We want to sell a folding six-rotor spraying drone, 20 L class, to spray contractors and farm co-ops. Most of them work small, steep or wet fields where a tractor can't go. One operator drives out in a pickup, unfolds it, sprays, lands, refills and swaps batteries all day. Plan on 300 a year.

It has to carry 20 kg of spray. People overfill tanks when they're in a hurry, so filling should stop by itself at about 20 L. Empty, with batteries in, I want 25 kg, because one person has to lift it. It runs at 51.8 V nominal and shouldn't draw more than 5.8 kW hovering full. One charge should give 12 minutes in the air, with a full tank sprayed out on the way at up to 3 L/min. Folded, it must fit in 1.3 by 1.2 m and stand under 750 mm, so it goes under a pickup cover. Folding, unfolding and battery changes have to work without tools. It lives outdoors in rain, dust and crop chemicals and gets rinsed down every evening. Assume a tired pilot: it should take a full-load touchdown at 1 m/s on rough ground without damage.

On money, aim for a build cost of 6,000 euros including one set of batteries. We can pay for some tooling, but not for a dedicated tool behind every part, so spend it where it replaces a lot of work. How each part is made and who supplies it is up to you.

The designer's answer:

The worst flight case is take-off with a full tank. My mass estimate comes to 28.7 kg empty, so I size for 48.7 kg rather than the 45 kg that the brief implies. Each rotor then lifts 48.7 × 9.81 / 6 = 80 N in hover.

**Rotors, and how far apart**

Power decides the propeller. I choose 34 by 9 inch, 864 mm across. By estimate one lifts 78 N at 2,650 rpm with 3.1 N m, and 177 N at 4,000 rpm with 7 N m. A 30 inch propeller would shorten the arms, but induced power goes with the inverse of diameter, so it costs about 13 % more where I have nothing spare. A 36 inch one, 914 mm, would overlap its neighbours unless the arms grew. With the rotors on a 900 mm radius they are also 900 mm apart, which leaves 36 mm between discs.

Full hover asks 3.1 × 80 / 78 = 3.2 N m of each motor, against 3.4 steady and 7 peak. Six rotors at full thrust give 1,062 N against 478 N of weight, a ratio of 2.2. The motor is a bought 100 rpm/V stator and magnet ring driving the propeller directly, in my own turned base and bell. Two 6901 bearings carry a stainless shaft. The lower one takes the thrust on a shoulder and the upper one floats on a wave washer.

The blades are glass-filled nylon, moulded in both hands, with sections sheared to their pitch so that they draw straight from the mould. A blade pulls an estimated 3.4 kN at full thrust. Its 8 mm pivot screw is held above and below, so it sees 3,400 / (2 × 50) = 34 MPa in shear. The nylon eye governs, at an estimated 55 MPa; its fatigue life has still to be shown in spin tests. The lug is cored on both faces to keep its walls even.

**An arm that folds and doesn't rattle**

I take 180 N as full thrust. At the mouth of the root block, 750 mm inboard of the rotor, that makes 135 N m. A 40 by 36 mm carbon tube has a section modulus of 2,160 mm³, so it sees 62 MPa. A 30 by 26 mm tube would survive too, but bends 2.5 times as far.

A one-piece moulded carbon taper would make a handsome root, but it needs its own tool and hand lay-up. The cost aim decides: stock tube, cut and drilled by its supplier, inside a light ASA shell. The tube is bonded in an aluminium block, screwed to a 2 mm aluminium deck above and the fuselage below.

Folding the arms down loses. With the joint 482 mm from the rotor and the arms 565 mm above ground, the motor rims would hang 565 − 482 − 54 = 29 mm up, in the stubble. Instead each arm swings 115° level, into the room that its neighbours leave.

At the joint, thrust makes 180 × 0.482 = 87 N m of vertical bending. A side latch has little height to resist that. I use two turned 6061 fittings that butt together, with a 6 mm pin at the side and a threaded sleeve over both. Tipping about the rim of the 50 mm knuckle, the sleeve pulls 87 / 0.025 = 3.5 kN all round. Its square thread, 4 mm lead, lets go after about five turns, and the sleeve then slides clear by hand. An O-ring drags on the shank against shaking loose. An M4 screw tip through each tube end fixes its angle, and split collars pinch the joint fittings on.

The motor mount and its cap are die cast, parted on the tube's axis. Lugs, cooling slots and screw bosses come with the shot, which pays at 1,800 pairs a year.

**Twenty litres and no more**

The tank hangs lowest, with the batteries on top of it and the fuselage above. That keeps the whole stack near 650 mm high. The tank is rotomoulded polyethylene with a 3 mm wall; the tool is cheap, and blow moulding would not repay its tool at 300 a year.

The shell encloses about 26 L. Filled to the brim it would push each motor to 3.2 × 55 / 48.7 = 3.6 N m, past its steady rating. A mark on the wall gets ignored, so the filler neck dips 68 mm into the tank. Once liquid covers its end the air is trapped, and the neck runs full at about 20.3 L.

A boom behind the tail would be one more thing to fold. I hang four nozzles under the side and rear motors instead, where the downwash carries the spray. Size 02 tips pass 0.8 L/min at 3 bar, so at 3.7 bar four give 3.5 L/min. The hoses run outside, under the arms, so a leak stays away from the wires inside them.

**Standing on rough ground**

Two bent hoops of 20 by 1.5 mm aluminium tube form legs and skids, with four hollow rubber feet. A touchdown at 1 m/s, with the rotors still carrying the weight, brings ½ × 48.7 × 1² = 24 J. I estimate 20 J of spring in the tubes and 11 J in the feet. Die-cast tees clamp two crossbars to the legs without drilling them where they bend most. Extruded clamps on the crossbars carry the tank through two flat rails. At 2.2 g about 30 kg puts 160 N on the average clamp at 38 mm, or 6 N m, and some 20 % more on the front pair. Their slits close after very little take-up, so the bores are reamed to the bar before slitting.

**Body, batteries and wires**

The fuselage earns its injection mould: ribs, leg sockets, bolt bosses and drains arrive in one glass-filled nylon piece. Metal sleeves keep the root bolts' load off the nylon. The canopy only keeps weather out, so it is vacuum-formed ASA on sponge strips. Deck, rails, tray and radar bracket are laser-cut sheet, with no tools of their own.

One 14-cell battery would weigh 7.2 kg at arm's length. Two seven-cell packs in series weigh 3.6 kg each and slide out aft after two straps and the plugs are undone. Full hover may draw 5,800 / 51.8 = 112 A, through 4 AWG leads to a distribution board in the fuselage. Each arm carries two 12 AWG wires and a signal lead past the hinge, with three loose turns in the tube to feed the 56 mm that folding draws out. Rubber bungs seal both arm ends. The avionics sit on a hatch that lifts off to reach the board.

**Putting it together**

Arms are built on the bench, set on the fuselage and bolted from below. Deck and board follow, then mounts, drives and balanced motors. The legs push into their sockets and the hatch goes on with its avionics; then the fitted-out tank is lifted between the legs and clamped by the tees. Nozzle rods, hose fittings, canopy and antennas come next. Propellers, built from matched blades and balanced, go on after a test without blades, and the packs are strapped in last. For service, a motor comes off with four screws from below and one plug.

**Check against the brief**

- Payload 20 kg: to be tested. By estimate the thrust ratio is 2.2, but the motors run at 94 % of their steady rating at take-off, so their heat must be measured.
- Filling stops near 20 L: about 20.3 L, to be tested. The neck's pinhole bleeds air, so someone who keeps topping up can still add up to a litre a minute. It must give way to a bleed that only the closed cap opens.
- Empty mass 25 kg: missed, at an estimated 28.7 kg. The packs, at 7.2 kg, are the largest single item. One person must take them out before lifting, which leaves 28.7 − 7.2 = 21.5 kg. Will the buyer take that, or must 3.7 kg come off frame and packs, at a higher price?
- 5.8 kW in full hover: probably missed; to be tested. The shafts alone take 6 × 3.2 × 281 = 5.4 kW. With a usual 10 % lost in motors and drives that makes 5.4 / 0.9 = 6.0 kW, and pump and avionics add about 0.1, so some 2 kg must come off.
- 12 minutes: with that mass off, the draw falls from 5.8 to 2.6 kW as the tank empties, so (5.8 + 2.6) / 2 × 0.2 = 0.84 kWh of 1.14. The controller turns back with a fifth left, so only 0.91 counts. To be tested once the losses above are known. Twelve minutes of hover with a full tank is not possible.
- Spray 3 L/min: 3.5 by the ratings of pump and tips; to be tested with the hoses' losses.
- Folded size: met, within 1.14 by 1.05 m and 650 mm high, against 1.3 by 1.2 m and 750 mm.
- No tools to fold or change batteries: missed until the arms' lock is safe, though the handling itself needs none. Hover pulls 80 × 0.482 / 0.025 = 1.5 kN on each lock sleeve, and full thrust 3.5 kN. Tightening to that takes about 16 and 37 N m at a friction of 0.15, and no hand gives 37 on a 58 mm sleeve. The joint would gape, so the sleeve needs a built-in lever, and then a test under both. Only the O-ring's drag stops it unscrewing in flight, so each sleeve needs a spring catch, freed by hand, that bites only near the end of its travel, in teeth fine enough to hold it wherever it comes tight. The pitch of those teeth, the spring's force and a seat that mud can't jam have still to be worked out. Nothing latches a folded arm, so a 4 m webbing strap comes in the box and goes round the six motor pods on the road.
- Touchdown at 1 m/s: 31 J against 24 by estimate; to be tested, also on one foot. Rough ground is missed: at 2.2 g the legs give 1² / (2.2 × 9.81) = 0.046 m, and the strainer elbow hangs only 56 mm up. The legs must grow, within the 100 mm of folded height that are left.
- Rain, chemicals and rinsing: seals and drains are in place, but sealed bearings and coated windings aren't specified yet for the open motors. The cap's EPDM seals swell in oily sprays and must change to FKM. To be tested.
- 6,000 euros: not costed; parts, labour and tools have to be priced before release. Stock tube in the arms, sheet parts, the formed canopy and the rotomoulded tank serve it.

Two dangers remain that the brief doesn't name. A blown fuse in the motor supply drops the aircraft, but without one a short could set it on fire. So each pack is bought with a 300 A fuse inside that carries 500 A for ten seconds. Full thrust draws an estimated 420 A, for seconds only. A dead short starves the motors anyway. With an estimated 25 mΩ in packs and leads it draws 51.8 / 0.025 = 2,070 A, seven times the rating, and blows the fuse. The wires in the arms are thinner than the packs' leads, so whether it blows before they burn is to be tested; if not, each arm needs a fuse of its own.

There is no wired stop button: the radio disarms the motors, and pulling a battery plug isolates them. The plugs lie amid the propellers, though, so the flight controller is set to stop the motors by itself once radio contact has failed for a second on the ground. It knows the ground by a steady height on less than half the thrust of an empty hover.

The model below still lacks the catches, the sleeves' levers, the longer legs, the filler's new bleed and FKM seals, the motors' sealed bearings and coated windings, and the road strap. It can't be released before they are in, and before catches, fuses and automatic stop are tested.

design.py (build123d, millimetres) builds the pieces and their assembly, and ends with product, the parts list, where each made piece names the folder of its shop programs. Its other words: bodies: what moves as one, the first standing still; joins: how the copies of a body hold; joints: a tree, each at 0 in the pose drawn; stops: copies that meet at the end of a range; cables: drawn only; order: each copy with the way it comes from, and how far; show: about six seconds of the product at work; yearly: how many are made in a year; spec: the ratings, loads, sizes and flows of such a product; drives: what moves each axis; tools: tool points with their payload; balances: it walks, flies, swims or balances; tolerances: datums, sizes and fits that matter, by piece. Part 1 of 4:

FILE: design.py
"""Folding six-rotor spraying drone, 20 L. The nose points to +y; arms count anticlockwise from +x."""
import functools
import math

from build123d import *


# ---- Layout
ARMS = range(6)
SPRAY_ARMS = (0, 3, 4, 5)  # the side and rear arms carry nozzles
SIDE_ARMS, CORNER_ARMS = (0, 3), (1, 2, 4, 5)
ARM_Z, HINGE_R, ROTOR_R = 565, 418, 900
FOLD = 115

# ---- Canopy and fuselage; heights count from the plane of the arms
PLAN = [(0, -213), (72, -190), (155, -104), (155, 104), (84, 181)]
PLAN_CORNER, SKIRT_Z, SKIRT_DRAFT, SHOULDER_ROUND, CANOPY_WALL = 22, -25, 3, 7, 1.6
# y, height of the middle, place and height of the crest, height at its foot and at the rim
CROWN = [(-230, 33, 56, 33, 31, 26), (-175, 52, 70, 53, 43, 34), (-105, 68, 83, 73, 53, 35), (-30, 75, 85, 82, 59, 35),
         (40, 73, 82, 80, 58, 35), (110, 62, 74, 67, 50, 34), (160, 48, 66, 50, 42, 32), (200, 34, 60, 34, 32, 26)]
CANOPY_SCREWS = [(s, y) for s in (1, -1) for y in (84, -84)]  # side and y
CANOPY_SCREW_Z, SKIRT_GAP = -14, 0.3  # the trimmed edge stands clear of the flange
FLOOR_Z, WALL, RIM_Z, RIB = -45, 3, -6, 2
FINGER_NOTCH_Y, FINGER_NOTCH_W = -56, 28  # the flange is cut back to bare the canopy's edge
DRAIN_R, DRAIN_D = 106, 5  # in the corners of the board's well
ARM_DRAIN_R, SIDE_DRAIN_R, CORNER_DRAIN_R, BAY_DRAIN_R = 119, 144, 168, 137  # every other cell between the ribs has a drain of its own
END_DRAINS = [(0, 168), (0, -190), (22, 130), (-22, -130)]  # at nose and tail, and beside the grommets
SHOULDER_DRAIN = (127, 96)  # outside the ribs, between a side arm and a corner arm
RIM_SEAL, CAMERA_SEAL, SPONGE_SQUEEZE = 5, (1.5, 10), 0.26  # sponge strips on the rim and round the camera
SOCKET_D, SOCKET_Z, LEG_TOP_Z, LEG_BOLT_Z, SOCKET_PAD = 26, -80, -28.5, -62, 14
GROMMET_Y, GROMMET_HOLE = 137, {1: 28, -1: 14}  # front and rear
CAMERA = (96, 36, 36)
CAMERA_Y, CAMERA_SCREW_X, CAMERA_BACK = 203, 30, 10
MAST, MAST_TAB_W, MAST_RIB, MAST_RIB_Y = (164, 60), 24, (2.8, 8), 9.5  # the tab and its ribs
DECK_T, DECK_R, DECK_SIDE, DECK_OPENING, DECK_WINDOW_R, DECK_WINDOW = 2, 145.5, 30, 74, 119, 28
HATCH_T, HATCH_FLAT, HATCH_SCREW_R, HATCH_SLOT_Y, HATCH_SLOT = 3, 93, 96, 41, (72, 18)
BOARD_Z, BOARD_T, BOARD_FLAT, BOARD_SCREW_R = -37, 2, 70, 68
BOARD_SCREWS = (30, 150, 210, 330)
ARM_SOCKET_R, ARM_PIN_Y, ARM_PIN_HOLE = 54, 5.45, 6  # XT90
TERMINAL, TERMINAL_TURN, TERMINAL_PITCH, TERMINAL_HOLE = (18, 6), 13, 2.54, 1.6
OUTLETS = {"pump": (0, -62), "power module": (12, -32), "converter": (-12, -32)}

# ---- Arm root; x counts from the middle of the drone
ROOT_IN, TAPER_FROM, TAPER_TO = 146, 162, 335
ROOT_W, ROOT_H, ROOT_CORNER, ROOT_WALL, ROOT_SEAT = 56, 47, 8, 1.4, 8
SPAR = (95, 385)  # the carbon tube inside the taper
ROOT_BOLT_X, ROOT_BOLT_Y = (100, 138), 21.5
BLOCK_W, BLOCK_H, BLOCK_FLANGE, BLOCK_WAIST, BLOCK_END = 53, 46, 11, 43.6, 150
BLOCK_TAP, BLOCK_DRILL = {1: 9.5, -1: 12.3}, 1.3  # depths of the M5 threads above and below, and of the hole beyond them
LIMITER_D, LIMITER_FLANGE, LIMITER_PILOT, BOSS_D = 8, (14, 2), 1.5, 13.7
LIMITER_HOLE, LIMITER_SEAT = LIMITER_D - 0.1, LIMITER_D + 0.3
BOOT_T, BOOT_CORNER, BOOT_SQUEEZE, BOOT_STRETCH = (3, 1.5), 10, 0.3, 1.03  # its wall at the sides and on top
BOOT_FOOT = 2  # its lower corners fill the canopy's notch
BOOT_W, BOOT_H = ROOT_W + 2 * BOOT_T[0], ROOT_H + 2 * BOOT_T[1]
SIDE_BOOT, CORNER_BOOT = (146, 161), (176, 240)
BUNG_D, BUNG_L, BUNG_WEB, BUNG_WALL = 36.6, 9, 3, 1.6  # a rubber cup shuts each end of each arm
POWER_WIRE, PULSE_WIRE, POWER_Z, PULSE_Z, WIRE_GRIP = 4.2, 2.4, 6, -3, 0.2  # the wires and their places in it

# ---- Folding joint; x counts from the butt face
TUBE_D, TUBE_BORE, GLUE_BORE, CLAMP_BORE, FITTING_BORE = 40, 36, 40.2, 40.05, 39  # carbon tube 40 x 36
KEY_HOLE, KEY_SEAT = 4.1, 26  # the tip of an M4 screw clocks each end of each tube
FITTING_D, KNUCKLE_D = 43, 50
LOCK_D, LOCK_PITCH, LOCK_GROOVE, LOCK_THREAD = 52.6, 4, 2.2, (-30, -14)  # square thread, right hand
OUTER_END, TUBE_SEAT, WEB_X = 118, 58, 15
CONE = (17, 22)  # the outer fitting's shoulder, which leads the sleeve home and centres it
PIN_Y, PIN_D, KNUCKLE_R, TONGUE, FORK = 18, 6, 6, 14, 24
RELIEF_X, RELIEF_Y, KNUCKLE_PLAY = {-1: 11, 1: 12}, 6, 0.1
WIRE_WAY_R, WIRE_WAY_CORNER, WIRE_WAY_CHAMFER = 19, 5, 1
PIN_BORE = {-1: PIN_D + 0.03, 1: PIN_D + 0.06}  # bonded in the fork, which leaves its ears unstressed; free in the tongue
SLIT, SLIT_LENGTH = 2, 28
SLEEVE_D, SLEEVE_FROM, SLEEVE_TO, SLEEVE_GRIP, SLEEVE_NECK = 58, -33, 28, 8, 54
FLUTES, FLUTE_D, FLUTE_DEPTH = 12, 16, 1.1
SLEEVE_TRAVEL, SLEEVE_LEAD_IN = 56, 0.8
SLEEVE_RING, RING_GROOVE, RING_GROOVE_D = (42.5, 1.5), (24, 26), 45.6  # an O-ring drags on the shank, so that the sleeve can't shake loose
COLLAR_X, COLLAR_D, COLLAR_W = (-67, 105), 48, 16
COLLAR_LUG, COLLAR_LUG_H, COLLAR_SCREW_Y, COLLAR_PAD = 34, 16, 29, 10
TIE_R, TIE_W, HOSE_DROP = (339, 560, 748), 5, 6  # the hose hangs under the arm, clear of the wires

# ---- Motor pod; the origin lies on the rotor's axis, in the plane of the arms
POD_D, POD_WALL, POD_FLOOR, POD_TOP, POD_DRAFT = 102, 1.8, -26, 17, 1.5
CLAMP_FROM, TUBE_END, CLAMP_D, CLAMP_GAP = -114, -56, 45, 1
CLAMP_SCREWS = [(x, y) for x in (-63, -81) for y in (26.5, -26.5)]
CLAMP_LUG, CLAMP_LUG_H, CAP_LUG_H, CLAMP_KEY_X = 10, 10, 7, -100
BASE_D, BASE_Z, BASE_SCREW_R, BASE_HEAD_Z = 96, 11, 42, 5
ROD_PAD_Z, ROD_SCREW_R = -30, 16
# Cooling air comes in through the pod's floor, passes the drive, the base and the windings, and leaves between the vanes of the bell.
VENTS, VENT = [(8 * i, s * 33) for i in range(-2, 3) for s in (1, -1)], (18, 4.5)
WEB_HOLE_R, WEB_HOLE, RIM_HOLE_R, RIM_HOLE, PHASE_BEARING = 26.5, 13, 41.5, 9, 120
VANES, VANE_R, VANE_GAP = 18, 36, 10
LAMP_X, LAMP_D, LAMP_H = 34, 24, 13  # under the pod
HUB_D, STACK_Z, STACK_H, STATOR_D, SLOTS, POLES = 32, 23, 10, 100, 36, 42
BEARING = (12, 24, 6)  # 6901
BEARING_Z, PRELOAD_GAP = (14.5, 31), 0.8  # the upper bearing floats on a wave washer
CAN_D, CAN_BORE, CAN_Z, CAN_TOP = 108, 105, 18, 37
BELL_Z, BELL_CEILING, BELL_TOP, HUB_Z = 39, 41, 42.5, 45
HUB_BORE, PILOT_PLAY = 16, 0.03  # the ground head of the shaft centres the propeller
SHAFT_HEAD = (HUB_BORE - PILOT_PLAY, 2.5)
BELL_TRIM_R, BELL_TRIM, BELL_TRIMS = 45.5, (3.5, 3), 6  # holes for balancing putty under every third vane
SHAFT_END = BEARING_Z[0] + 0.4  # short of the lower ring, so that the washer clamps rings, spacer and bell

# ---- Propeller 34 x 9 in
PIVOT_R, EYE_D, TAB_R, TAB_HEEL, TAB_T = 38, 8, 18, 17.3, 14
TAB_FULL, TAB_END, TAB_TIP = 14, 34, (12, 2)  # from its full section the tab runs out inside the aerofoil
# The blade's pull of 3.4 kN at full thrust puts 55 MPa on the edge of its eye, and a hover 24; damp, the nylon bears 100.
TAB_WEB, TAB_RIM, TAB_BOSS, EYE_CORE = 5, 3.6, 20, (11.5, 2)  # both faces are cored out between rim and boss
BUSH_D, BUSH_L, WASHER_D, WASHER_T, BUSH_FIT = 12, 15, 20, 0.5, 0.05  # the bush is bonded in the eye, and the washers are tight on it
HUB_FLOOR, HUB_W, HUB_END_R, HUB_WAIST, PLATE_T = 11, 32, 11, 17, 2.5
HUB_BLOCK = PIVOT_R - TAB_R - 0.3
HUB_SCREWS = [(x, y) for x in (13, -13) for y in (9, -9)]
HUB_TRIM_R, HUB_TRIM_D = 14, 8  # two wells for balancing putty, shut in by bell and plate
HORN_HOLE_R, HORN_HOLE = 27, 8  # lightening holes
SHOULDER_L, PIVOT_THREAD, PIVOT_NECK, PIVOT_HEAD = 20, 11, (4.4, 2.5), (13, 5.5, 4)  # ISO 7379, 8 x 20, M6
WAVE_T, WAVE_GAP = 0.5, 0.9
FORK_GAP = WAVE_GAP + TAB_T + 2 * WASHER_T
PIVOT_PILOT = SHOULDER_L - PLATE_T - FORK_GAP
PLATE_Z = HUB_Z + HUB_FLOOR + FORK_GAP
BLADE_Z = PLATE_Z - WASHER_T - TAB_T / 2
BLADE_SWING = 91.5
# Balance, to grade G6.3 in hover, is 15 g mm for a whole rotor. Blades are weighed on a moment scale and paired; the bell with its
# shaft and magnets is balanced in two planes, and the built propeller on a mandrel in its pilot. What each may keep, in g mm:
PAIR_MATCH, BELL_UNBALANCE, PROPELLER_UNBALANCE = 20, 3, 4
# A rotor lifts 78 N at 2650 rpm with 3.1 N m, and 177 N at 4000 rpm with 7 N m.
# Damp, the blade twists by under half a degree at that speed, and doesn't diverge below 5100 rpm.
# radius, leading edge, trailing edge, thickness, pitch angle, camber
BLADE = [(48, 16, 16, 5.2, 0, 0), (60, 18, 19, 5.7, 2, 0), (72, 20, 23, 6.2, 9, 0.6), (84, 22.5, 28.5, 6.2, 14.5, 1.4), (108, 25, 36.5, 6.2, 17.7, 2.4),
         (132, 25, 39, 6.2, 16, 2.8), (204, 22, 33, 5.8, 11.6, 2.7), (300, 18, 24, 4.5, 8.5, 2), (420, 13.5, 14.5, 2.3, 6.6, 1.2), (432, 11.5, 13, 2, 6.4, 1)]
BLADE_STEP, TRAILING_EDGE = 12, 0.9

# ---- Drop rod; heights count from the plane of the arms
ROD_FLANGE, ROD_SOCKET_D, ROD_SOCKET_END, ROD_INLET_Z, ROD_FLAT = (40, 4), 22, -128, -108, 9.5
ROD_D, ROD_BORE, ROD_END, ROD_STUD = 15, 6, -198, 14  # M12 x 1 at both ends
SEAL_NECK, SEAL_SEAT, SEAL_W = 10.6, 13, 2  # for an O-ring 10 x 1.5, squeezed by a fifth
NOZZLE_H, NOZZLE_CAP_H, VALVE_Z = 38, 18, -14
HOSE_TEE_Y, HOSE_TEE_Z, HOSE_TEE_X, HOSE_TEE_ARM = -55, -60, 75, 18

# ---- Landing gear
LEG_D, LEG_WALL, LEG_BEND = 20, 1.5, 50
FOOT_D, FOOT_L, FOOT_Y, FOOT_COLLAR = 40, 30, 315, (24, 5)  # two rubber feet on each skid
FOOT_CELLS, FOOT_CELL_R, FOOT_CELL = 10, 15, 5  # hollows that close in a hard landing
KNEE, SKID = (112, 183, 440), (342, 420, FOOT_D / 2)
LEG_TIE_Z, KNEE_TIE_Z, TIE_LOOP, TIE_REACH = (320, 400), 470, 11, 16.5  # ties keep leads and hose on the rear legs, out of the packs' way
CROSSBAR_Z, CROSSBAR_GAP = 250, 17
TEE_WALL, TEE_RUN, TEE_BRANCH, TEE_BOLT, TEE_BOSS_H = 2.2, 28, 50, 36, 13.5
TEE_LUG, TEE_LUG_H, TEE_LUG_W = (16, 14.5), 9, 10  # along the leg and beside it: the leg bends most here, and has no hole
LEG_HOLE = 4.2  # close on M4, to leave the tube its strength
LEG_SHARE = (KNEE[2] - CROSSBAR_Z) / (KNEE[2] - SKID[2])
TEE = Vector(KNEE) + (Vector(SKID) - Vector(KNEE)) * LEG_SHARE
LEG_WAY = (Vector(SKID) - Vector(KNEE)).normalized()
LOOP_NORMAL = LEG_WAY.cross(Vector(0, -1, 0)).normalized() * -1
LEG_SLANT = math.degrees(math.asin(LEG_WAY.Y))
TANK_CLAMP_Y, TANK_CLAMP_W, TANK_CLAMP_D, TANK_CLAMP_REACH = 76, 30, 25, 38
TANK_CLAMP_CORE = 19.6  # the bore as extruded; it is reamed H7 to the crossbar, so that the clamp grips before its slit shuts
RAIL_X, RAIL_L, RAIL_T, RAIL_CORNER = (156, 188), 240, 3, 12  # each ledge of the tank rests on a rail across two clamps

# ---- Tank. A facet is a point on it, and the bearing and rise of its outward normal; each has its mirror image in x.
TANK_TOP, TANK_LEDGE, TANK_SUMP, TANK_WALL, TANK_ROUND, TANK_BLEND = 398, 258, 100, 3, 12, 6
TANK_BODY = [((0, 0, TANK_TOP), 0, 90), ((0, 0, TANK_LEDGE), 0, -90), ((0, -248, TANK_LEDGE), -90, 13), ((0, -184, TANK_TOP), -90, 44),
             ((96, -248, TANK_LEDGE), -77, 13), ((166, -231, TANK_LEDGE), -30, 14), ((112, -184, TANK_TOP), -42, 34),
             ((200, 0, TANK_LEDGE), 0, 3), ((116, 0, TANK_TOP), 0, 43), ((200, 112, TANK_LEDGE), 17, 5), ((164, 194, TANK_LEDGE), 42, 8),
             ((0, 324, TANK_LEDGE), 90, 3), ((0, 150, TANK_TOP), 90, 66), ((116, 122, TANK_TOP), 38, 46)]
TANK_FUNNEL = [((0, 0, TANK_SUMP), 0, -90), ((150, 0, TANK_LEDGE), 0, -37), ((0, -68, TANK_LEDGE), -90, -13), ((0, 300, TANK_LEDGE), 90, -59), ((150, 174, TANK_LEDGE), 42, -51),
               ((0, 0, 292), 0, 90), ((160, 0, 0), 0, 0), ((0, 309, 0), 90, 0), ((157, 181, 0), 42, 0)]
TANK_NOTCH = [((0, 0, 324), 0, 90), ((0, -216, TANK_LEDGE), 90, 3), ((68, 0, TANK_LEDGE), 0, 3), ((0, -300, 0), -90, 0), ((0, 0, 200), 0, -90)]
TANK_VEE = [((0, -175, TANK_TOP), 90, -44), ((54, -182, TANK_TOP), -10, -17), ((0, -262, 0), -90, 0), ((0, 0, 440), 0, 90), ((0, 0, 335), 0, -90)]
# Dimples mark the seats for optional fittings: a facet, a place in the plan, and which side of the facet is outside.
DIMPLES = [*((TANK_FUNNEL[3], x, y, 1) for x in (20, -20) for y in (268, 232)), (TANK_BODY[13], -92, 192, 1), (TANK_VEE[0], 0, -201, -1)]
DIMPLE_R, DIMPLE_DEPTH = 8, 2
STRAP_Y, STRAP_W, STRAP_T, GROOVE_DEPTH = (76, -76), 25, 1.5, 7
FILLER, FILLER_TILT, FILLER_PAD_D, FILLER_HOLE = (0, 250, 392), 15, 126, 96
NECK_D, NECK_PITCH, NECK_H, NECK_FLANGE = 108, 3, 24, (114, 3)
# The neck reaches down to the level of 20 L. The air above is then trapped and the neck runs full; a pinhole evens out the pressure later.
DIP_L, DIP_WALL, DIP_BLEED = 68, 2, (1, 9)
CAP_D, CAP_WALL, CAP_SKIRT, CAP_RIBS, GASKET_T = 117, 3, 19, 18, 3
VALVE_STEM, VALVE_SKIRT, AIR_HOLE_R, AIR_HOLE = 6, 18, 5.5, 2.5
OUTLET_HOLE, OUTLET_FLANGE, OUTLET_H = 24, (40, 4), 16
INSERT_D, INSERT_L, INSERT_TAPER, POCKET_D, POCKET_L = 10, 11, 3, 9.92, 12
SLOT_RUN = 3  # what is screwed to the tank has slots, as its shrinkage scatters
PUMP_Y, PUMP_Z, METER_X, TERRAIN, TERRAIN_EAR = -128, 228, -122, (118, -138), 48
PUMP_SCREWS = [(x, PUMP_Y + y) for x in (22, -22) for y in (38, -38)]
METER_SCREWS = [(METER_X, PUMP_Y + y) for y in (26, -26)]
TERRAIN_SCREWS = [(TERRAIN[0], TERRAIN[1] + s * TERRAIN_EAR) for s in (1, -1)]
CLAMP_INSERTS = [(s * (TEE.X - TANK_CLAMP_REACH), y) for s in (1, -1) for y in (TANK_CLAMP_Y, -TANK_CLAMP_Y)]
UNDER_INSERTS = CLAMP_INSERTS + PUMP_SCREWS + METER_SCREWS + TERRAIN_SCREWS
TRAY_SCREWS = [(0, y) for y in (-135, -28, 28)]
INSERT_FACES = [(UNDER_INSERTS, TANK_LEDGE, 1), (TRAY_SCREWS, TANK_TOP, -1)]  # places, height, way into the tank

# ---- Battery, antennas, radar
PACK, PACK_X, PACK_REAR, PACK_SOCKET_Z = (96, 290, 68), 48.1, -178, 44
PACK_CORNER = 5
DATA_Z, DATA_PLUG, SENSOR = 61, (8, 14, 5), (26, 10.4, 12)  # each pack's data plug, and the current sensor on the link between the packs
SHEET_T, SHEET_BEND = 1.5, 1.5
TRAY_HALF, TRAY_SIDE, TRAY_LIP, TRAY_TAB = 100, 34, 16, (30, 10)
EAR_L, EAR_ANGLE, EAR_Z = 14, 25, 8  # the sides end in ears that lead the packs in
TRAY_FRONT, TRAY_BACK = PACK_REAR + PACK[1] + 2 * SHEET_T, PACK_REAR - 2 * SHEET_T
PUCK, PUCK_D, PUCK_H, STALK_D, STALK_BEND = (244, 108, 70), 56, 13, 6, 12
STALK_FLAT = 2.2  # from the axis; it clocks the stalk in its tab
STALK_RUN = math.hypot(PUCK[0] - MAST[0], PUCK[1] - MAST[1])
STALK_BEARING = math.degrees(math.atan2(PUCK[1] - MAST[1], PUCK[0] - MAST[0]))
MAST_PLACES = [Pos(s * MAST[0], MAST[1], 0) * Rot(0, 0, 90 - s * (90 - STALK_BEARING)) for s in (1, -1)]
RADAR, BRACKET_W, BRACKET_DROP, BRACKET_Y, RADAR_SCREW_X = (80, 50, 18), 80, 50, 188, 22

TAPPED = 10  # depth of the threads in bought cases
HEADS = {3: (5.5, 3, 2.5), 4: (7, 4, 3), 5: (8.5, 5, 4)}  # ISO 4762: head, height, key
BUTTONS = {4: (7.6, 2.2, 2.5), 5: (9.5, 2.75, 3), 8: (14, 4.4, 5)}  # ISO 7380
LOW, CUT = (Align.CENTER, Align.CENTER, Align.MIN), Mode.SUBTRACT


def tan(degrees):
    return math.tan(math.radians(degrees))


def polar(radius, degrees):
    return radius * math.cos(math.radians(degrees)), radius * math.sin(math.radians(degrees))


def swung(point, degrees):
    """A point of the plan, turned about the middle."""
    return tuple(Vector(point).rotate(Axis.Z, degrees))[:2]


def at(point, way=(0, 0, 1), x=None):
    return Location(Plane(point, x_dir=x, z_dir=way))


def section(points, plane=Plane.XZ):
    """A closed outline on a plane, to be revolved or extruded."""
    return plane * Face(Wire.make_polygon([Vector(p) for p in points]))


def posts(points, z0, z1, d, draft=0.0, mode=Mode.ADD):
    """Round posts or holes from z0 to z1, d across at z0; they narrow toward z1 by the draft."""
    end, high = d - 2 * abs(z1 - z0) * tan(draft), abs(z1 - z0)
    with Locations(*[at((x, y, z0), (0, 0, z1 - z0), (1, 0, 0)) for x, y in points]):
        Cone(d / 2, end / 2, high, align=LOW, mode=mode) if draft else Cylinder(d / 2, high, align=LOW, mode=mode)


def slots(points, z0, z1, d, centre=(0, 0)):
    """Slotted holes from z0 to z1, each pointing at the centre of their pattern."""
    with BuildSketch(Plane.XY.offset(z0), mode=Mode.PRIVATE) as holes:
        with Locations(*[Pos(x, y) * Rot(0, 0, math.degrees(math.atan2(y - centre[1], x - centre[0]))) for x, y in points]):
            SlotCenterToCenter(SLOT_RUN, d)
    extrude(holes.sketch, amount=z1 - z0, dir=(0, 0, 1), mode=CUT)


def rod(start, way, length, d, mode=Mode.ADD):
    with Locations(at(start, way)):
        Cylinder(d / 2, length, align=LOW, mode=mode)


def block(x0, x1, y0, y1, z0, z1, mode=Mode.ADD):
    with Locations(((x0 + x1) / 2, (y0 + y1) / 2, (z0 + z1) / 2)):
        Box(abs(x1 - x0), abs(y1 - y0), abs(z1 - z0), mode=mode)


def rib(a, b, z0, z1, thick, draft=0.5):
    """A wall from a to b that stands on z0 and thins toward z1."""
    a, b = Vector(a), Vector(b)
    side = (b - a).normalized().cross(Vector(0, 0, 1))
    rings = []
    for z, less in ((z0, 0), (z1, abs(z1 - z0) * tan(draft))):
        along, across = (b - a).normalized() * less, side * (thick / 2 - less)
        rings.append(Wire.make_polygon([p + Vector(0, 0, z) for p in (a + along + across, b - along + across, b - along - across, a + along - across)]))
    return Solid.make_loft(rings, ruled=True)


# ---------------------------------------------------------------- body
def body_plan(inset, z):
    with BuildSketch() as plan:
        Polygon(*PLAN, *[(-x, y) for x, y in PLAN[:0:-1]], align=None)
        if inset:
            offset(amount=-inset, kind=Kind.INTERSECTION)
        fillet(plan.vertices(), PLAN_CORNER - inset)
    return Plane.XY.offset(z) * plan.face()


def plan_prism(inset, z0, z1, draft):
    """The body's plan from z0 to z1, narrowing toward z1 by the draft."""
    return Solid.make_loft([body_plan(inset, z0).outer_wire(), body_plan(inset + abs(z1 - z0) * tan(draft), z1).outer_wire()], ruled=True)


def crown(drop):
    """All that lies under the canopy's top: a flat middle between two crests that fade toward nose and tail."""
    rings = []
    for y, middle, crest_x, crest, foot, rim in CROWN:
        half = [(0.5 * crest_x, middle), (0.78 * crest_x, (middle + crest) / 2), (crest_x, crest), (crest_x + 13, (crest + foot) / 2 + 1), (crest_x + 29, foot), (175, rim)]
        points = [Vector(x, y, z - drop) for x, z in [*((-x, z) for x, z in half[::-1]), (0, middle), *half]]
        steps = [42, 66, 85, 98, 114, 175]
        top = Edge.make_spline(points, parameters=[*(-s for s in steps[::-1]), 0, *steps])
        corners = [points[-1], Vector(175, y, -60), Vector(-175, y, -60), points[0]]
        rings.append(Wire([top, *(Edge.make_line(p, q) for p, q in zip(corners, corners[1:]))]))
    return Solid.make_loft(rings)


@functools.cache
def canopy_body(wall=0.0, below=0.0):
    """The canopy's outside as a solid, or with a wall its inside; below carries the skirt on downward."""
    with BuildPart() as body:
        add(plan_prism(wall - below * tan(SKIRT_DRAFT), SKIRT_Z - below, 105, SKIRT_DRAFT))
        add(crown(wall * 1.3), mode=Mode.INTERSECT)  # the sheet thins less on top
        fillet(max(body.faces(), key=lambda f: f.center().Z).edges(), SHOULDER_ROUND - wall)
    return body.part


def skirt_point(side, y, z):
    return Vector(side * (PLAN[2][0] - (z - SKIRT_Z) * tan(SKIRT_DRAFT)), y, z)


def skirt_normal(side):
    return Vector(side, 0, tan(SKIRT_DRAFT)).normalized()


NOTCH_W, NOTCH_TOP = BOOT_W - 2 * BOOT_SQUEEZE, BOOT_H / 2 - BOOT_SQUEEZE
CAMERA_NOTCH_W, CAMERA_NOTCH_TOP = CAMERA[0] + 2, SKIRT_Z + CAMERA[2] + 1
NOTCHES = [(60 * k, NOTCH_W, NOTCH_TOP) for k in ARMS] + [(90, CAMERA_NOTCH_W, CAMERA_NOTCH_TOP)]


def make_canopy():
    with BuildPart() as canopy:
        add(canopy_body(below=-SKIRT_GAP))
        add(canopy_body(CANOPY_WALL, 2), mode=CUT)
        for bearing, width, top in NOTCHES:
            with BuildSketch(Plane(Rot(0, 0, bearing) * Plane.YZ.offset(140).location)):
                with Locations((0, top - 50)):
                    RectangleRounded(width, 100, BOOT_CORNER)
            extrude(amount=90, mode=CUT)
        for side, y in CANOPY_SCREWS:
            rod(skirt_point(side, y, CANOPY_SCREW_Z) + skirt_normal(side), -skirt_normal(side), 8, 3.4, CUT)
    return canopy.part


LEG_SOCKETS = [(sx * KNEE[0], sy * KNEE[1]) for sx in (1, -1) for sy in (1, -1)]
ROOT_BOLTS = [(x, s * ROOT_BOLT_Y) for x in ROOT_BOLT_X for s in (1, -1)]
ARM_BOLTS = [swung(p, 60 * k) for k in ARMS for p in ROOT_BOLTS]
DRAINS = [polar(DRAIN_R, 30 + 60 * k) for k in ARMS]
CELL_DRAINS = [*(polar(radius, 60 * k) for k in ARMS for radius in (ARM_DRAIN_R, SIDE_DRAIN_R if k in SIDE_ARMS else CORNER_DRAIN_R)),
               *(polar(BAY_DRAIN_R, bearing) for bearing in BOARD_SCREWS), *((sx * SHOULDER_DRAIN[0], sy * SHOULDER_DRAIN[1]) for sx in (1, -1) for sy in (1, -1)), *END_DRAINS]
BOARD_HOLES, HATCH_HOLES = ([polar(radius, a) for a in BOARD_SCREWS] for radius in (BOARD_SCREW_R, HATCH_SCREW_R))
RIM_OUT = CANOPY_WALL + 0.15


def boss_cores():
    """What the mould takes out under the canopy's screw bosses; it leaves a window in the floor under each."""
    top = CANOPY_SCREW_Z - 5

    def ring(side, y, z):
        spread, outward = ((top - z) * tan(draft) for draft in (4, 0.55))  # steel shuts on steel at 4 degrees
        x0, x1, half = side * (144.2 - spread), side * (150 + outward), 3.5 + spread
        return Wire.make_polygon([(x0, y - half, z), (x1, y - half, z), (x1, y + half, z), (x0, y + half, z)])
    return [Solid.make_loft([ring(side, y, z) for z in (FLOOR_Z, top)], ruled=True) for side, y in CANOPY_SCREWS]


@functools.cache
def fuselage_moulding():
    """The one-piece tray as it leaves the mould: rim, ribs, bolt bosses, leg sockets, nose shelf."""
    flange, floor_top, seat = SKIRT_Z - WALL, FLOOR_Z + WALL, -BLOCK_H / 2
    foot, top = floor_top - 1, SKIRT_Z - 1
    ribs = [rib(swung((x, -x * tan(30) - 0.5), 60 * k), swung((x, x * tan(30) + 0.5), 60 * k), foot, top, RIB + 0.3) for k in ARMS for x in ROOT_BOLT_X]
    ribs += [rib(swung((x, y), 60 * k), swung((215, y), 60 * k), foot, top, RIB + 0.3) for k in ARMS for x, y in ROOT_BOLTS[:2]]
    ribs += [rib((side * 145, y), (side * 158, y), foot, RIM_Z - 2, 6) for side, y in CANOPY_SCREWS]
    gussets = []
    for x, y in LEG_SOCKETS:
        reach, bearing = math.hypot(x, y), math.degrees(math.atan2(y, x))
        slope = Solid.extrude(section([(reach + 5, SOCKET_Z + 4), (reach - 14, SOCKET_Z + 4), (110, FLOOR_Z + 1), (110, -100), (reach + 5, -100)], Plane.XZ.offset(-20)), (0, -40, 0))
        gussets += [rib((112, across), (reach - 6, across), flange, SOCKET_Z, 3.4).cut(slope).rotate(Axis.Z, bearing) for across in (7, -7)]
        gussets.append(rib((x - SOCKET_PAD - 0.3, y), (x + SOCKET_PAD + 0.3, y), flange, SOCKET_Z + 10, 9))
    for s in (1, -1):  # under each antenna's tab, with room for a socket on its nut
        gussets += [rib((s * 150, y), (s * (MAST[0] + 3), y), flange, flange - MAST_RIB[1], MAST_RIB[0]) for y in (MAST[1] + MAST_RIB_Y, MAST[1] - MAST_RIB_Y)]
    gaps = [Solid.extrude(section([(-w / 2, SKIRT_Z), (w / 2, SKIRT_Z), (w / 2 + 0.5, 0), (-w / 2 - 0.5, 0)], Plane.YZ.offset(146)), (70, 0, 0)).rotate(Axis.Z, bearing) for bearing, notch, _ in NOTCHES for w in [notch + 2]]
    with BuildPart() as tray:
        with BuildSketch(Plane.XY.offset(flange)):
            add(body_plan(0, 0))
            for x, y in LEG_SOCKETS:
                with Locations((0.85 * x, 0.85 * y)):
                    SlotCenterToCenter(0.3 * math.hypot(x, y), SOCKET_D + 8, rotation=math.degrees(math.atan2(y, x)))
            with Locations((0, CAMERA_Y - 10)):
                RectangleRounded(CAMERA[0] - 10, CAMERA[1] + 8, 6)
            with Locations(*[(s * (MAST[0] - 8), MAST[1]) for s in (1, -1)]):
                SlotCenterToCenter(16, MAST_TAB_W)
            with Locations(*[(s * PLAN[2][0], FINGER_NOTCH_Y) for s in (1, -1)]):
                Rectangle(2 * CANOPY_WALL, FINGER_NOTCH_W, mode=CUT)
        extrude(amount=WALL)
        add([plan_prism(RIM_OUT + 1, flange, FLOOR_Z, 1), plan_prism(RIM_OUT, SKIRT_Z, RIM_Z, SKIRT_DRAFT)])
        posts(LEG_SOCKETS, flange, SOCKET_Z, SOCKET_D + 1, 0.55)
        add(gussets)
        add(plan_prism(RIM_OUT + 3.4, RIM_Z + 1, floor_top, 1).cut(*ribs), mode=CUT)
        add(gaps, mode=CUT)  # for the arms and the camera
        add(boss_cores(), mode=CUT)
        # bosses for the root bolts and for the board
        posts(ARM_BOLTS, floor_top - 1, seat, BOSS_D, 1)
        posts(ARM_BOLTS, seat + 1, FLOOR_Z, LIMITER_HOLE - 0.4, 0.55, CUT)
        posts(BOARD_HOLES, floor_top - 1, BOARD_Z, 7.2, 1)
        posts(BOARD_HOLES, FLOOR_Z + 1, FLOOR_Z - 3, 7.2, 5)
        posts(BOARD_HOLES, BOARD_Z, FLOOR_Z - 0.8, 2.5, 0.55, CUT)
        posts(LEG_SOCKETS, SOCKET_Z, LEG_TOP_Z, LEG_D - 0.2, 0.55, CUT)
        for s, hole in GROMMET_HOLE.items():
            posts([(0, s * GROMMET_Y)], floor_top, FLOOR_Z, hole, mode=CUT)
        posts(DRAINS + CELL_DRAINS, floor_top, FLOOR_Z, DRAIN_D, mode=CUT)
        posts([(s * CAMERA_SCREW_X, CAMERA_Y) for s in (1, -1)], SKIRT_Z, flange, 4.5, mode=CUT)
        with BuildSketch(*[Plane(place).offset(flange) for place in MAST_PLACES]):
            Circle(STALK_D / 2 + 0.1)
            with Locations((0, STALK_FLAT + 0.1)):
                Rectangle(STALK_D, STALK_D, align=(Align.CENTER, Align.MIN), mode=CUT)
        extrude(amount=WALL, mode=CUT)
    return tray.part


def make_fuselage():
    with BuildPart() as fuselage:
        add(fuselage_moulding())
        posts(LEG_SOCKETS, SOCKET_Z, LEG_TOP_Z, LEG_D + 0.15, mode=CUT)
        posts(ARM_BOLTS, FLOOR_Z, -BLOCK_H / 2, LIMITER_HOLE, mode=CUT)
        for x, y in LEG_SOCKETS:
            rod((x - SOCKET_PAD - 1, y, LEG_BOLT_Z), (1, 0, 0), 2 * SOCKET_PAD + 2, 4.5, CUT)
        for side, y in CANOPY_SCREWS:
            rod(skirt_point(side, y, CANOPY_SCREW_Z), -skirt_normal(side), 12, 2.3, CUT)
    return fuselage.part


SEAL_Z = RIM_Z + RIM_SEAL * (0.5 - SPONGE_SQUEEZE)
SEAL_ENDS = {0: BOOT_W - 1, 60: BOOT_W - 3, 90: CAMERA_NOTCH_W, -60: BOOT_W - 3, -120: BOOT_W - 3}  # bearing and width of what the strips butt on


def rim_seal(start, end):
    """A sponge strip inside the canopy, between the notches at two bearings. The canopy's screws hold it down on the rim."""
    inset = CANOPY_WALL + (SEAL_Z - RIM_SEAL / 2 - SKIRT_Z) * tan(SKIRT_DRAFT)
    with BuildPart() as strip:
        with BuildSketch():
            add(body_plan(inset, 0))
            add(body_plan(inset + RIM_SEAL, 0), mode=CUT)
            for bearing, side in ((start, 1), (end, -1)):
                with Locations(Rot(0, 0, bearing) * Pos(0, side * (SEAL_ENDS[bearing] / 2 + 300))):
                    Rectangle(600, 600, mode=Mode.INTERSECT)
        extrude(amount=RIM_SEAL / 2, both=True)
    return strip.part


def hexagon(flat, corner):
    """A hexagon with a flat toward each arm."""
    with BuildSketch() as outline:
        RegularPolygon(flat, 6, major_radius=False, rotation=30)
        fillet(outline.vertices(), corner)
    return outline.face()


CLINCH_HOLE = 5.4  # for a self-clinching nut M4


def make_deck():
    """The ring over the arm roots; the board and its plugs come out through its opening."""
    with BuildPart() as deck:
        with BuildSketch() as plan:
            Polygon(*[swung((DECK_R, s * DECK_SIDE), 60 * k) for k in ARMS for s in (-1, 1)], align=None)
            fillet(plan.vertices(), 8)
            add(hexagon(DECK_OPENING, 6), mode=CUT)
            with PolarLocations(DECK_WINDOW_R, 12):
                Circle(DECK_WINDOW / 2, mode=CUT)
        extrude(amount=DECK_T)
        posts(ARM_BOLTS, 0, DECK_T, 5.5, mode=CUT)
        posts(HATCH_HOLES, 0, DECK_T, CLINCH_HOLE, mode=CUT)
    return deck.part


def make_deck_hatch():
    """The plate that carries the avionics."""
    with BuildPart() as hatch:
        with BuildSketch():
            add(hexagon(HATCH_FLAT, 12))
            with Locations((0, HATCH_SLOT_Y), (0, -HATCH_SLOT_Y)):
                SlotOverall(*HATCH_SLOT, mode=CUT)
        extrude(amount=HATCH_T)
        posts(HATCH_HOLES, 0, HATCH_T, 4.5, mode=CUT)
    return hatch.part


TERMINAL_PINS = [(TERMINAL_PITCH * (i - 2.5), TERMINAL_PITCH * (j - 2.5)) for i in range(6) for j in range(6)]
TERMINAL_PLACES = [Pos(s * TERMINAL[0], TERMINAL[1]) * Rot(0, 0, s * TERMINAL_TURN) for s in (1, -1)]


def make_distribution_board():
    with BuildPart() as board:
        with BuildSketch():
            RegularPolygon(BOARD_FLAT, 6, major_radius=False, rotation=30)
        extrude(amount=BOARD_T)
        posts(BOARD_HOLES, 0, BOARD_T, 3.2, mode=CUT)
        posts([swung((ARM_SOCKET_R, s * ARM_PIN_Y), 60 * k) for k in ARMS for s in (1, -1)], 0, BOARD_T, ARM_PIN_HOLE, mode=CUT)
        posts([(x + dx, y) for x, y in OUTLETS.values() for dx in (2.5, -2.5)], 0, BOARD_T, 1.8, mode=CUT)  # XT30
        posts([tuple((place * Pos(*pin)).position)[:2] for place in TERMINAL_PLACES for pin in TERMINAL_PINS], 0, BOARD_T, TERMINAL_HOLE, mode=CUT)
    return board.part


# ---------------------------------------------------------------- arms
def box_ring(x, width, height, corner, foot=None):
    """A rounded rectangle across the arm; foot is the radius of its lower corners, if they differ."""
    y, z = width / 2, height / 2
    edges = []
    for sy, sz in ((1, 1), (-1, 1), (-1, -1), (1, -1)):
        r = foot if foot and sz < 0 else corner
        quarter = [(y, 0), (y, z - r), (y - r * 0.293, z - r * 0.293), (y - r, z)]
        a, b, c, d = [Vector(x, sy * u, sz * v) for u, v in quarter]
        if sy * sz > 0:
            edges += [Edge.make_line(a, b), Edge.make_three_point_arc(b, c, d), Edge.make_line(d, Vector(x, -d.Y, d.Z))]
        else:
            edges += [Edge.make_three_point_arc(d, c, b), Edge.make_line(b, a)]
    return Wire(edges)


def round_ring(x, d):
    """A circle across the arm, in as many edges as box_ring has."""
    breaks = [0, 25, 60, 120, 155, 180, 205, 240, 300, 335, 360]
    return Wire([Edge.make_three_point_arc(*(Vector(x, *polar(d / 2, t)) for t in (a, (a + b) / 2, b))) for a, b in zip(breaks, breaks[1:])])


def root_taper(inset=0.0, share=1.0):
    """The root's outside, or with an inset its hollow, which ends in a seat on the spar. Both narrow all the way, so that they draw along the arm."""
    draft, tip = tan(0.55), GLUE_BORE + 2 * (ROOT_WALL - inset)
    rings = [box_ring(x, (ROOT_W - 2 * less) * share, (ROOT_H - 2 * less) * share, (ROOT_CORNER - less) * share) for x in (ROOT_IN, TAPER_FROM) for less in [inset + (x - ROOT_IN) * draft]]
    seat = [round_ring(TAPER_TO - ROOT_SEAT, tip + 2 * ROOT_SEAT * draft)] if inset else []
    return Solid.make_loft([*rings, *seat, round_ring(TAPER_TO, tip * share)], ruled=True)


def make_arm_root():
    with BuildPart() as root:
        add(root_taper())
        add(root_taper(ROOT_WALL), mode=CUT)
    return root.part


BLOCK_FROM, BLOCK_TO = ROOT_BOLT_X[0] - BLOCK_FLANGE / 2, ROOT_BOLT_X[1] + BLOCK_FLANGE / 2


def make_root_block():
    """The spar is bonded in it; deck and fuselage are screwed to its two flanges."""
    r, bore = BLOCK_WAIST / 2, GLUE_BORE / 2
    with BuildPart() as holder:
        for x in ROOT_BOLT_X:
            block(x - BLOCK_FLANGE / 2, x + BLOCK_FLANGE / 2, -BLOCK_W / 2, BLOCK_W / 2, -BLOCK_H / 2, BLOCK_H / 2)
        revolve(section([(BLOCK_FROM, 0), (BLOCK_FROM, r), (BLOCK_END - 0.5, r), (BLOCK_END, r - 0.5), (BLOCK_END, 0)], Plane.XY), Axis.X)
        revolve(section([(BLOCK_FROM, 0), (BLOCK_FROM, bore), (BLOCK_END - 0.5, bore), (BLOCK_END, bore + 0.5), (BLOCK_END, 0)], Plane.XY), Axis.X, mode=CUT)
        for s, depth in BLOCK_TAP.items():
            posts(ROOT_BOLTS, s * BLOCK_H / 2, s * (BLOCK_H / 2 - depth), 5, mode=CUT)
            posts(ROOT_BOLTS, s * BLOCK_H / 2, s * (BLOCK_H / 2 - depth - BLOCK_DRILL), 4.2, mode=CUT)
        posts(ROOT_BOLTS, -BLOCK_H / 2, LIMITER_PILOT - BLOCK_H / 2, LIMITER_SEAT, mode=CUT)
        rod((ROOT_BOLT_X[1], 0, 0), (0, -1, 0), BLOCK_W, 4, CUT)
    return holder.part


def make_limiter():
    """The metal sleeve that keeps a root bolt's load off the fuselage's nylon, and pilots the block."""
    flange, flange_t = LIMITER_FLANGE
    top = LIMITER_PILOT - BLOCK_H / 2 - FLOOR_Z
    with BuildPart() as limiter:
        revolve(section([(2.75, -flange_t), (flange / 2, -flange_t), (flange / 2, 0), (LIMITER_D / 2, 0), (LIMITER_D / 2, top - 0.3), (LIMITER_D / 2 - 0.3, top), (2.75, top)]), Axis.Z)
    return limiter.part


def boot(span, end_w, end_h, foot):
    """A rubber cuff; its bore is the root's outside, less the stretch with which it grips."""
    with BuildPart() as cuff:
        add(Solid.make_loft([box_ring(span[0], BOOT_W, BOOT_H, BOOT_CORNER, BOOT_FOOT), box_ring(span[1], end_w, end_h, BOOT_CORNER + 1, foot)], ruled=True))
        add(root_taper(share=1 / BOOT_STRETCH), mode=CUT)
    return cuff.part


def make_side_boot():
    return boot(SIDE_BOOT, BOOT_W - 0.4, BOOT_H - 0.4, BOOT_FOOT)


def make_corner_boot():
    return boot(CORNER_BOOT, BOOT_W - 6, BOOT_H - 1.5, BOOT_CORNER)


def fitting_profile(way):
    """Outside and bore of a hinge fitting as (x, radius), from the knuckle's tip; way is -1 for the inner one and 1 for the outer."""
    tip, r = -way * KNUCKLE_R, KNUCKLE_D / 2
    if way < 0:
        end, seat = TAPER_TO - HINGE_R, SPAR[1] - HINGE_R
        a, b = LOCK_THREAD
        outside = [(tip, r), (b, r), (b, LOCK_D / 2), (a, LOCK_D / 2), (a, FITTING_D / 2)]
    else:
        end, seat = OUTER_END, TUBE_SEAT
        outside = [(tip, r), (CONE[0], r), (CONE[1], FITTING_D / 2)]
    outside += [(end - way * 0.5, FITTING_D / 2), (end, FITTING_D / 2 - 0.5)]
    bore = [(end, CLAMP_BORE / 2 + 0.4), (end - way * 0.4, CLAMP_BORE / 2), (seat, CLAMP_BORE / 2), (seat, FITTING_BORE / 2), (way * WEB_X, FITTING_BORE / 2)]
    return outside, bore


def wire_way():
    """The D-shaped passage beside the knuckle, in the plane across the arm."""
    with BuildSketch() as way:
        Circle(WIRE_WAY_R)
        with Locations((PIN_Y - KNUCKLE_R, 0)):
            Rectangle(20, 60, align=(Align.MIN, Align.CENTER), mode=CUT)
        fillet([v for v in way.vertices() if v.X > 0], WIRE_WAY_CORNER)
    return way.face()


KEY_X = dict(zip((-1, 1), COLLAR_X))
KNUCKLE_W = {-1: FORK, 1: TONGUE - 2 * KNUCKLE_PLAY}  # the inner fitting has the fork, the outer one the tongue


def lock_grooves(start, turns, bottom, top):
    """The turns of a square thread's groove about x; the first lies at start on the +y side."""
    profile = section([(bottom / 2, 0), (top / 2, 0), (top / 2, LOCK_GROOVE), (bottom / 2, LOCK_GROOVE)])
    turn = Solid.sweep(profile, Wire([Edge.make_helix(LOCK_PITCH, LOCK_PITCH, LOCK_D / 2)]), is_frenet=True)
    return [Plane.YZ.offset(start + LOCK_PITCH * i) * turn for i in range(turns)]


LOCK_ROOT, LOCK_START = KNUCKLE_D + 0.1, LOCK_THREAD[0] - LOCK_PITCH - 0.5


def hinge_fitting(way):
    outside, bore = fitting_profile(way)
    end, half = outside[-1][0], KNUCKLE_W[way] / 2
    with BuildPart() as relief:
        block(-way * 10, 0, -30, 30, -30, 30)
        block(0, way * RELIEF_X[way], RELIEF_Y, 30, -30, 30)
        with Locations(at((0, 0, 0), (way, 0, 0))):  # the rim that the wires slide over
            Cone(WIRE_WAY_R + WIRE_WAY_CHAMFER, WIRE_WAY_R - 1, WIRE_WAY_CHAMFER + 1, align=LOW)
        posts([(0, PIN_Y)], -half, half, 2 * KNUCKLE_R, mode=CUT)
        block(0, way * RELIEF_X[way], PIN_Y - KNUCKLE_R, PIN_Y + KNUCKLE_R, -half, half, CUT)
        if way < 0:  # the fork's slot; its floor lies where the folded tongue's flank lands
            with Locations(Pos(0, PIN_Y) * Rot(0, 0, FOLD) * Pos(0, KNUCKLE_R)):
                Box(20, 16, TONGUE, align=(Align.CENTER, Align.MAX, Align.CENTER))
    with BuildPart() as fitting:
        revolve(section([*outside, *bore, (way * WEB_X, 0), (outside[0][0], 0)], Plane.XY), Axis.X)
        for turn in lock_grooves(LOCK_START, 6, LOCK_ROOT, LOCK_D + 1) if way < 0 else ():
            add(turn, mode=CUT)
        add(relief.part, mode=CUT)
        extrude(Plane.YZ.offset(-WEB_X - 1) * wire_way(), amount=2 * WEB_X + 2, dir=(1, 0, 0), mode=CUT)
        posts([(0, PIN_Y)], -FORK, FORK, PIN_BORE[way], mode=CUT)
        rod((KEY_X[way], 0, 0), (0, -1, 0), FITTING_D, KEY_HOLE, CUT)
        with BuildSketch(Plane.XZ.offset(-TUBE_D / 2 + 2)):
            with Locations((end, 0)):
                SlotOverall(2 * SLIT_LENGTH, SLIT)
        extrude(amount=-6, mode=CUT)
    return fitting.part


def make_inner_fitting():
    return hinge_fitting(-1)


def make_outer_fitting():
    return hinge_fitting(1)


SLEEVE_BORE, SLEEVE_EYE, SLEEVE_ROOT = KNUCKLE_D + 0.2, FITTING_D + 0.4, LOCK_D + 0.4
SLEEVE_RELIEF = (LOCK_THREAD[1] - 2, LOCK_THREAD[1] + 5)
SLEEVE_START = LOCK_START - LOCK_PITCH / 2


def cone_x(d):
    """Where the outer fitting's cone has that diameter."""
    return CONE[0] + (CONE[1] - CONE[0]) * (KNUCKLE_D - d) / (KNUCKLE_D - FITTING_D)


SLEEVE_INSIDE = [(SLEEVE_FROM, SLEEVE_BORE / 2 + SLEEVE_LEAD_IN), (SLEEVE_FROM + SLEEVE_LEAD_IN, SLEEVE_BORE / 2),
                 *((cone_x(d), d / 2) for d in (SLEEVE_BORE, SLEEVE_EYE)), (SLEEVE_TO, SLEEVE_EYE / 2)]

def make_lock_sleeve():
    r, neck = SLEEVE_D / 2, SLEEVE_NECK / 2
    with BuildPart() as sleeve:
        revolve(section([(SLEEVE_FROM, r - 1), (SLEEVE_FROM + 1, r), (SLEEVE_TO - SLEEVE_GRIP - 2, r), (SLEEVE_TO - SLEEVE_GRIP, neck), (SLEEVE_TO - 0.5, neck), (SLEEVE_TO, neck - 0.5),
                         *SLEEVE_INSIDE[::-1]], Plane.XY), Axis.X)
        for turn in lock_grooves(SLEEVE_START, 6, SLEEVE_BORE - 1, SLEEVE_ROOT):
            add(turn, mode=CUT)
        rod((SLEEVE_RELIEF[0], 0, 0), (1, 0, 0), SLEEVE_RELIEF[1] - SLEEVE_RELIEF[0], SLEEVE_ROOT + 0.2, CUT)
        rod((RING_GROOVE[0], 0, 0), (1, 0, 0), RING_GROOVE[1] - RING_GROOVE[0], RING_GROOVE_D, CUT)
        with BuildSketch(Plane.YZ.offset(SLEEVE_FROM)):
            with PolarLocations(r - FLUTE_DEPTH + FLUTE_D / 2, FLUTES):
                Circle(FLUTE_D / 2)
        extrude(amount=SLEEVE_TO - SLEEVE_FROM, mode=CUT)
    return sleeve.part


def collar_outline():
    with BuildSketch() as outline:
        Circle(COLLAR_D / 2)
        Rectangle(COLLAR_LUG, COLLAR_LUG_H, align=(Align.MIN, Align.CENTER))
        fillet([v for v in outline.vertices() if v.X > 0], 3)
        Polygon((0, 0), (-COLLAR_D / 2 + 4, COLLAR_PAD), (-KEY_SEAT, COLLAR_PAD / 2), (-KEY_SEAT, -COLLAR_PAD / 2), (-COLLAR_D / 2 + 4, -COLLAR_PAD), align=None)
        Circle(FITTING_D / 2, mode=CUT)
        Rectangle(COLLAR_LUG + 1, SLIT, align=(Align.MIN, Align.CENTER), mode=CUT)
    return outline.face()


def make_pinch_collar():
    with BuildPart() as collar:
        extrude(Plane.YZ.offset(-COLLAR_W / 2) * collar_outline(), amount=COLLAR_W, dir=(1, 0, 0))
        posts([(0, COLLAR_SCREW_Y)], 0, COLLAR_LUG_H / 2, 4.5, mode=CUT)
        posts([(0, COLLAR_SCREW_Y)], 0, -COLLAR_LUG_H / 2, 4, mode=CUT)
        rod((0, 0, 0), (0, -1, 0), KEY_SEAT, 4, CUT)
    return collar.part


def carbon_tube(start, end, *keys):
    """A length of tube along the arm, with a key hole at each (x, way)."""
    with BuildPart() as tube:
        rod((start, 0, 0), (1, 0, 0), end - start, TUBE_D)
        rod((start, 0, 0), (1, 0, 0), end - start, TUBE_BORE, CUT)
        for x, way in keys:
            rod((x, 0, 0), way, TUBE_D, KEY_HOLE, CUT)
    return tube.part


def make_arm_spar():
    return carbon_tube(*SPAR, (ROOT_BOLT_X[1], (0, -1, 0)), (HINGE_R + KEY_X[-1], (0, -1, 0)))


def make_arm_tube():
    return carbon_tube(HINGE_R + TUBE_SEAT, ROTOR_R + TUBE_END, (HINGE_R + KEY_X[1], (0, -1, 0)), (ROTOR_R + CLAMP_KEY_X, (0, 0, -1)))


def make_tube_bung():
    """The cup's floor lies in the tube's mouth, and grips the wires; its rim leads it in, along x."""
    r, inside = BUNG_D / 2, BUNG_D / 2 - BUNG_WALL
    with BuildPart() as bung:
        revolve(section([(0, 0), (0, r), (BUNG_L - 2, r), (BUNG_L, r - 0.7), (BUNG_L, inside), (BUNG_WEB + 0.6, inside), (BUNG_WEB, inside - 0.6), (BUNG_WEB, 0)], Plane.XY), Axis.X)
        for y, z, wire in ((ARM_PIN_Y, POWER_Z, POWER_WIRE), (-ARM_PIN_Y, POWER_Z, POWER_WIRE), (0, PULSE_Z, PULSE_WIRE)):
            rod((0, y, z), (1, 0, 0), BUNG_WEB, wire - WIRE_GRIP, CUT)
    return bung.part


def make_hose_tie(d):
    """A tie round the arm, with a saddle that holds the hose under it."""
    with BuildPart() as tie:
        with BuildSketch(Plane.YZ):
            Circle(d / 2 + 1)
            with Locations((0, -d / 2 - HOSE_DROP)):
                Circle(HOSE_DROP - 0.5)
                Circle(3.1, mode=CUT)
            Circle(d / 2, mode=CUT)
        extrude(amount=TIE_W / 2, both=True)
    return tie.part


# ---------------------------------------------------------------- motor pod
BASE_SCREWS = [polar(BASE_SCREW_R, 45 + 90 * i) for i in range(4)]
ROD_SCREWS = [polar(ROD_SCREW_R, 45 + 90 * i) for i in range(4)]
POD_FLOOR_TOP = POD_FLOOR + 3  # thicker than the wall, to bear a knock on the drop rod


def half_round(x0, x1, d, z, way, lean=POD_DRAFT):
    """Half a cylinder along x that stands on the plane z, above it or below; its ends lean in by the draft."""
    lean_in = d / 2 * tan(lean)
    wedge = Solid.extrude(section([(x0, z), (x1, z), (x1 - lean_in, way * d / 2 + way), (x0 + lean_in, way * d / 2 + way)], Plane.XZ.offset(-d)), (0, -2 * d, 0))
    return Solid.make_cylinder(d / 2, x1 - x0 + 2, Plane.YZ.offset(x0 - 1)).intersect(wedge).solid()


def clamp_lugs(z0, z1):
    xs = sorted({x for x, _ in CLAMP_SCREWS})
    with BuildPart() as lugs:
        with BuildSketch(Plane.XY.offset(z0)):
            with Locations((sum(xs) / 2, 0)):
                RectangleRounded(xs[1] - xs[0] + CLAMP_LUG, 2 * CLAMP_SCREWS[0][1] + CLAMP_LUG, CLAMP_LUG / 2)
        extrude(amount=z1 - z0, taper=POD_DRAFT)
    return lugs.part


def vent_cores():
    with BuildPart() as cores:
        with BuildSketch(Plane.XY.offset(POD_FLOOR)):
            with Locations(*VENTS):
                SlotOverall(*VENT, rotation=90)
        extrude(amount=POD_FLOOR_TOP - POD_FLOOR + 1, taper=-3)
    return cores.solids()


@functools.cache
def mount_casting():
    inside = POD_D - 2 * POD_WALL - 2 * (POD_TOP + 2) * tan(POD_DRAFT) + 0.5
    with BuildPart() as room:
        posts([(0, 0)], POD_TOP, POD_FLOOR_TOP, inside, 1)
        fillet(room.edges().sort_by(Axis.Z)[0], 1.5)
        posts(BASE_SCREWS, POD_FLOOR_TOP - 1, BASE_Z + 0.4, 13.4, POD_DRAFT, CUT)
        add([rib(Vector(p) * 0.99, Vector(p) * 1.25, POD_FLOOR_TOP - 1, BASE_Z + 0.4, 13, POD_DRAFT) for p in BASE_SCREWS], mode=CUT)
        add(rib((TUBE_END - 2, 0), (-40, 0), POD_TOP + 1, -15, 26, 2))  # the wires' way out of the tube
    with BuildPart() as mount:
        posts([(0, 0)], 0, POD_TOP, POD_D, POD_DRAFT)
        posts([(0, 0)], 0, POD_FLOOR, POD_D, POD_DRAFT)
        fillet(mount.edges().sort_by(Axis.Z)[0], 3)
        add(half_round(CLAMP_FROM, -40, CLAMP_D, 0, -1))
        add(clamp_lugs(0, -CLAMP_LUG_H))
        for y in (-15, 0, 15):
            add(rib((CLAMP_FROM + 8, y), (-42, y), -5, POD_FLOOR + 1, 3.2, POD_DRAFT))
        posts([(CLAMP_KEY_X, 0)], -KEY_SEAT, -TUBE_D / 4, 9, -3)
        posts([(0, 0)], POD_FLOOR, ROD_PAD_Z, ROD_FLANGE[0] + 1, 3)
        posts([(0, 0)], ROD_PAD_Z, POD_FLOOR, 2 * ROD_SCREW_R - 7, 5, CUT)
        rod((CLAMP_FROM - 1, 0, 0), (1, 0, 0), TUBE_END - CLAMP_FROM + 1, TUBE_D, CUT)
        add(room.part, mode=CUT)
        add(vent_cores(), mode=CUT)
        posts(BASE_SCREWS, POD_FLOOR, BASE_HEAD_Z, 9.4, POD_DRAFT, CUT)
    return mount.part


def make_motor_mount():
    with BuildPart() as mount:
        add(mount_casting())
        posts([(0, 0)], BASE_Z, POD_TOP, BASE_D + 0.1, mode=CUT)
        posts(BASE_SCREWS, BASE_HEAD_Z, BASE_Z, 4.5, mode=CUT)
        posts(CLAMP_SCREWS, -CLAMP_LUG_H, 0, 4, mode=CUT)
        posts(ROD_SCREWS, ROD_PAD_Z, POD_FLOOR_TOP, 3, mode=CUT)
        posts([(CLAMP_KEY_X, 0)], -KEY_SEAT, 0, 4, mode=CUT)
    return mount.part


def make_mount_cap():
    with BuildPart() as cap:
        add(half_round(CLAMP_FROM, TUBE_END + 1, CLAMP_D, CLAMP_GAP, 1))
        add(clamp_lugs(CLAMP_GAP, CLAMP_GAP + CAP_LUG_H))
        rod((CLAMP_FROM - 1, 0, 0), (1, 0, 0), TUBE_END - CLAMP_FROM + 3, TUBE_D, CUT)
        posts(CLAMP_SCREWS, CLAMP_GAP, CLAMP_GAP + CAP_LUG_H, 5, 2, CUT)
    return cap.part


BASE_RECESS, BEARING_STOP, HUB_TOP = 70, 21.5, BEARING_Z[1] + BEARING[2]
BEARING_SEATS = (BEARING[1] - 0.01, BEARING[1] + 0.01)  # K7 below, where the shoulder carries the thrust, and H7 above
PRELOAD_Z = BEARING_Z[1] - PRELOAD_GAP
WEB_HOLES = [polar(WEB_HOLE_R, PHASE_BEARING + 60 * i) for i in range(6)]  # the first takes the phase wires
RIM_HOLES = [polar(RIM_HOLE_R, 90 * i + 22.5 * j) for i in range(4) for j in (-1, 0, 1)]


def make_motor_base():
    r, (seat, free), low = BASE_D / 2, (d / 2 for d in BEARING_SEATS), BEARING_Z[0]
    with BuildPart() as base:
        revolve(section([(BASE_RECESS / 2, BASE_Z), (r - 0.5, BASE_Z), (r, BASE_Z + 0.5), (r, POD_TOP), (HUB_D / 2 + 2, POD_TOP), (HUB_D / 2 + 2, STACK_Z), (HUB_D / 2, STACK_Z),
                         (HUB_D / 2, HUB_TOP - 0.5), (HUB_D / 2 - 0.5, HUB_TOP), (free + 0.3, HUB_TOP), (free, HUB_TOP - 0.3), (free, PRELOAD_Z), (BEARING_STOP / 2, PRELOAD_Z),
                         (BEARING_STOP / 2, low + BEARING[2]), (seat, low + BEARING[2]), (seat, low + 0.3), (seat + 0.3, low), (BASE_RECESS / 2, low)]), Axis.Z)
        posts(BASE_SCREWS, BASE_Z, POD_TOP, 4, mode=CUT)
        posts(WEB_HOLES, BASE_Z, POD_TOP, WEB_HOLE, mode=CUT)
        posts(RIM_HOLES, BASE_Z, POD_TOP, RIM_HOLE, mode=CUT)
    return base.part


SHAFT_TAP = 12
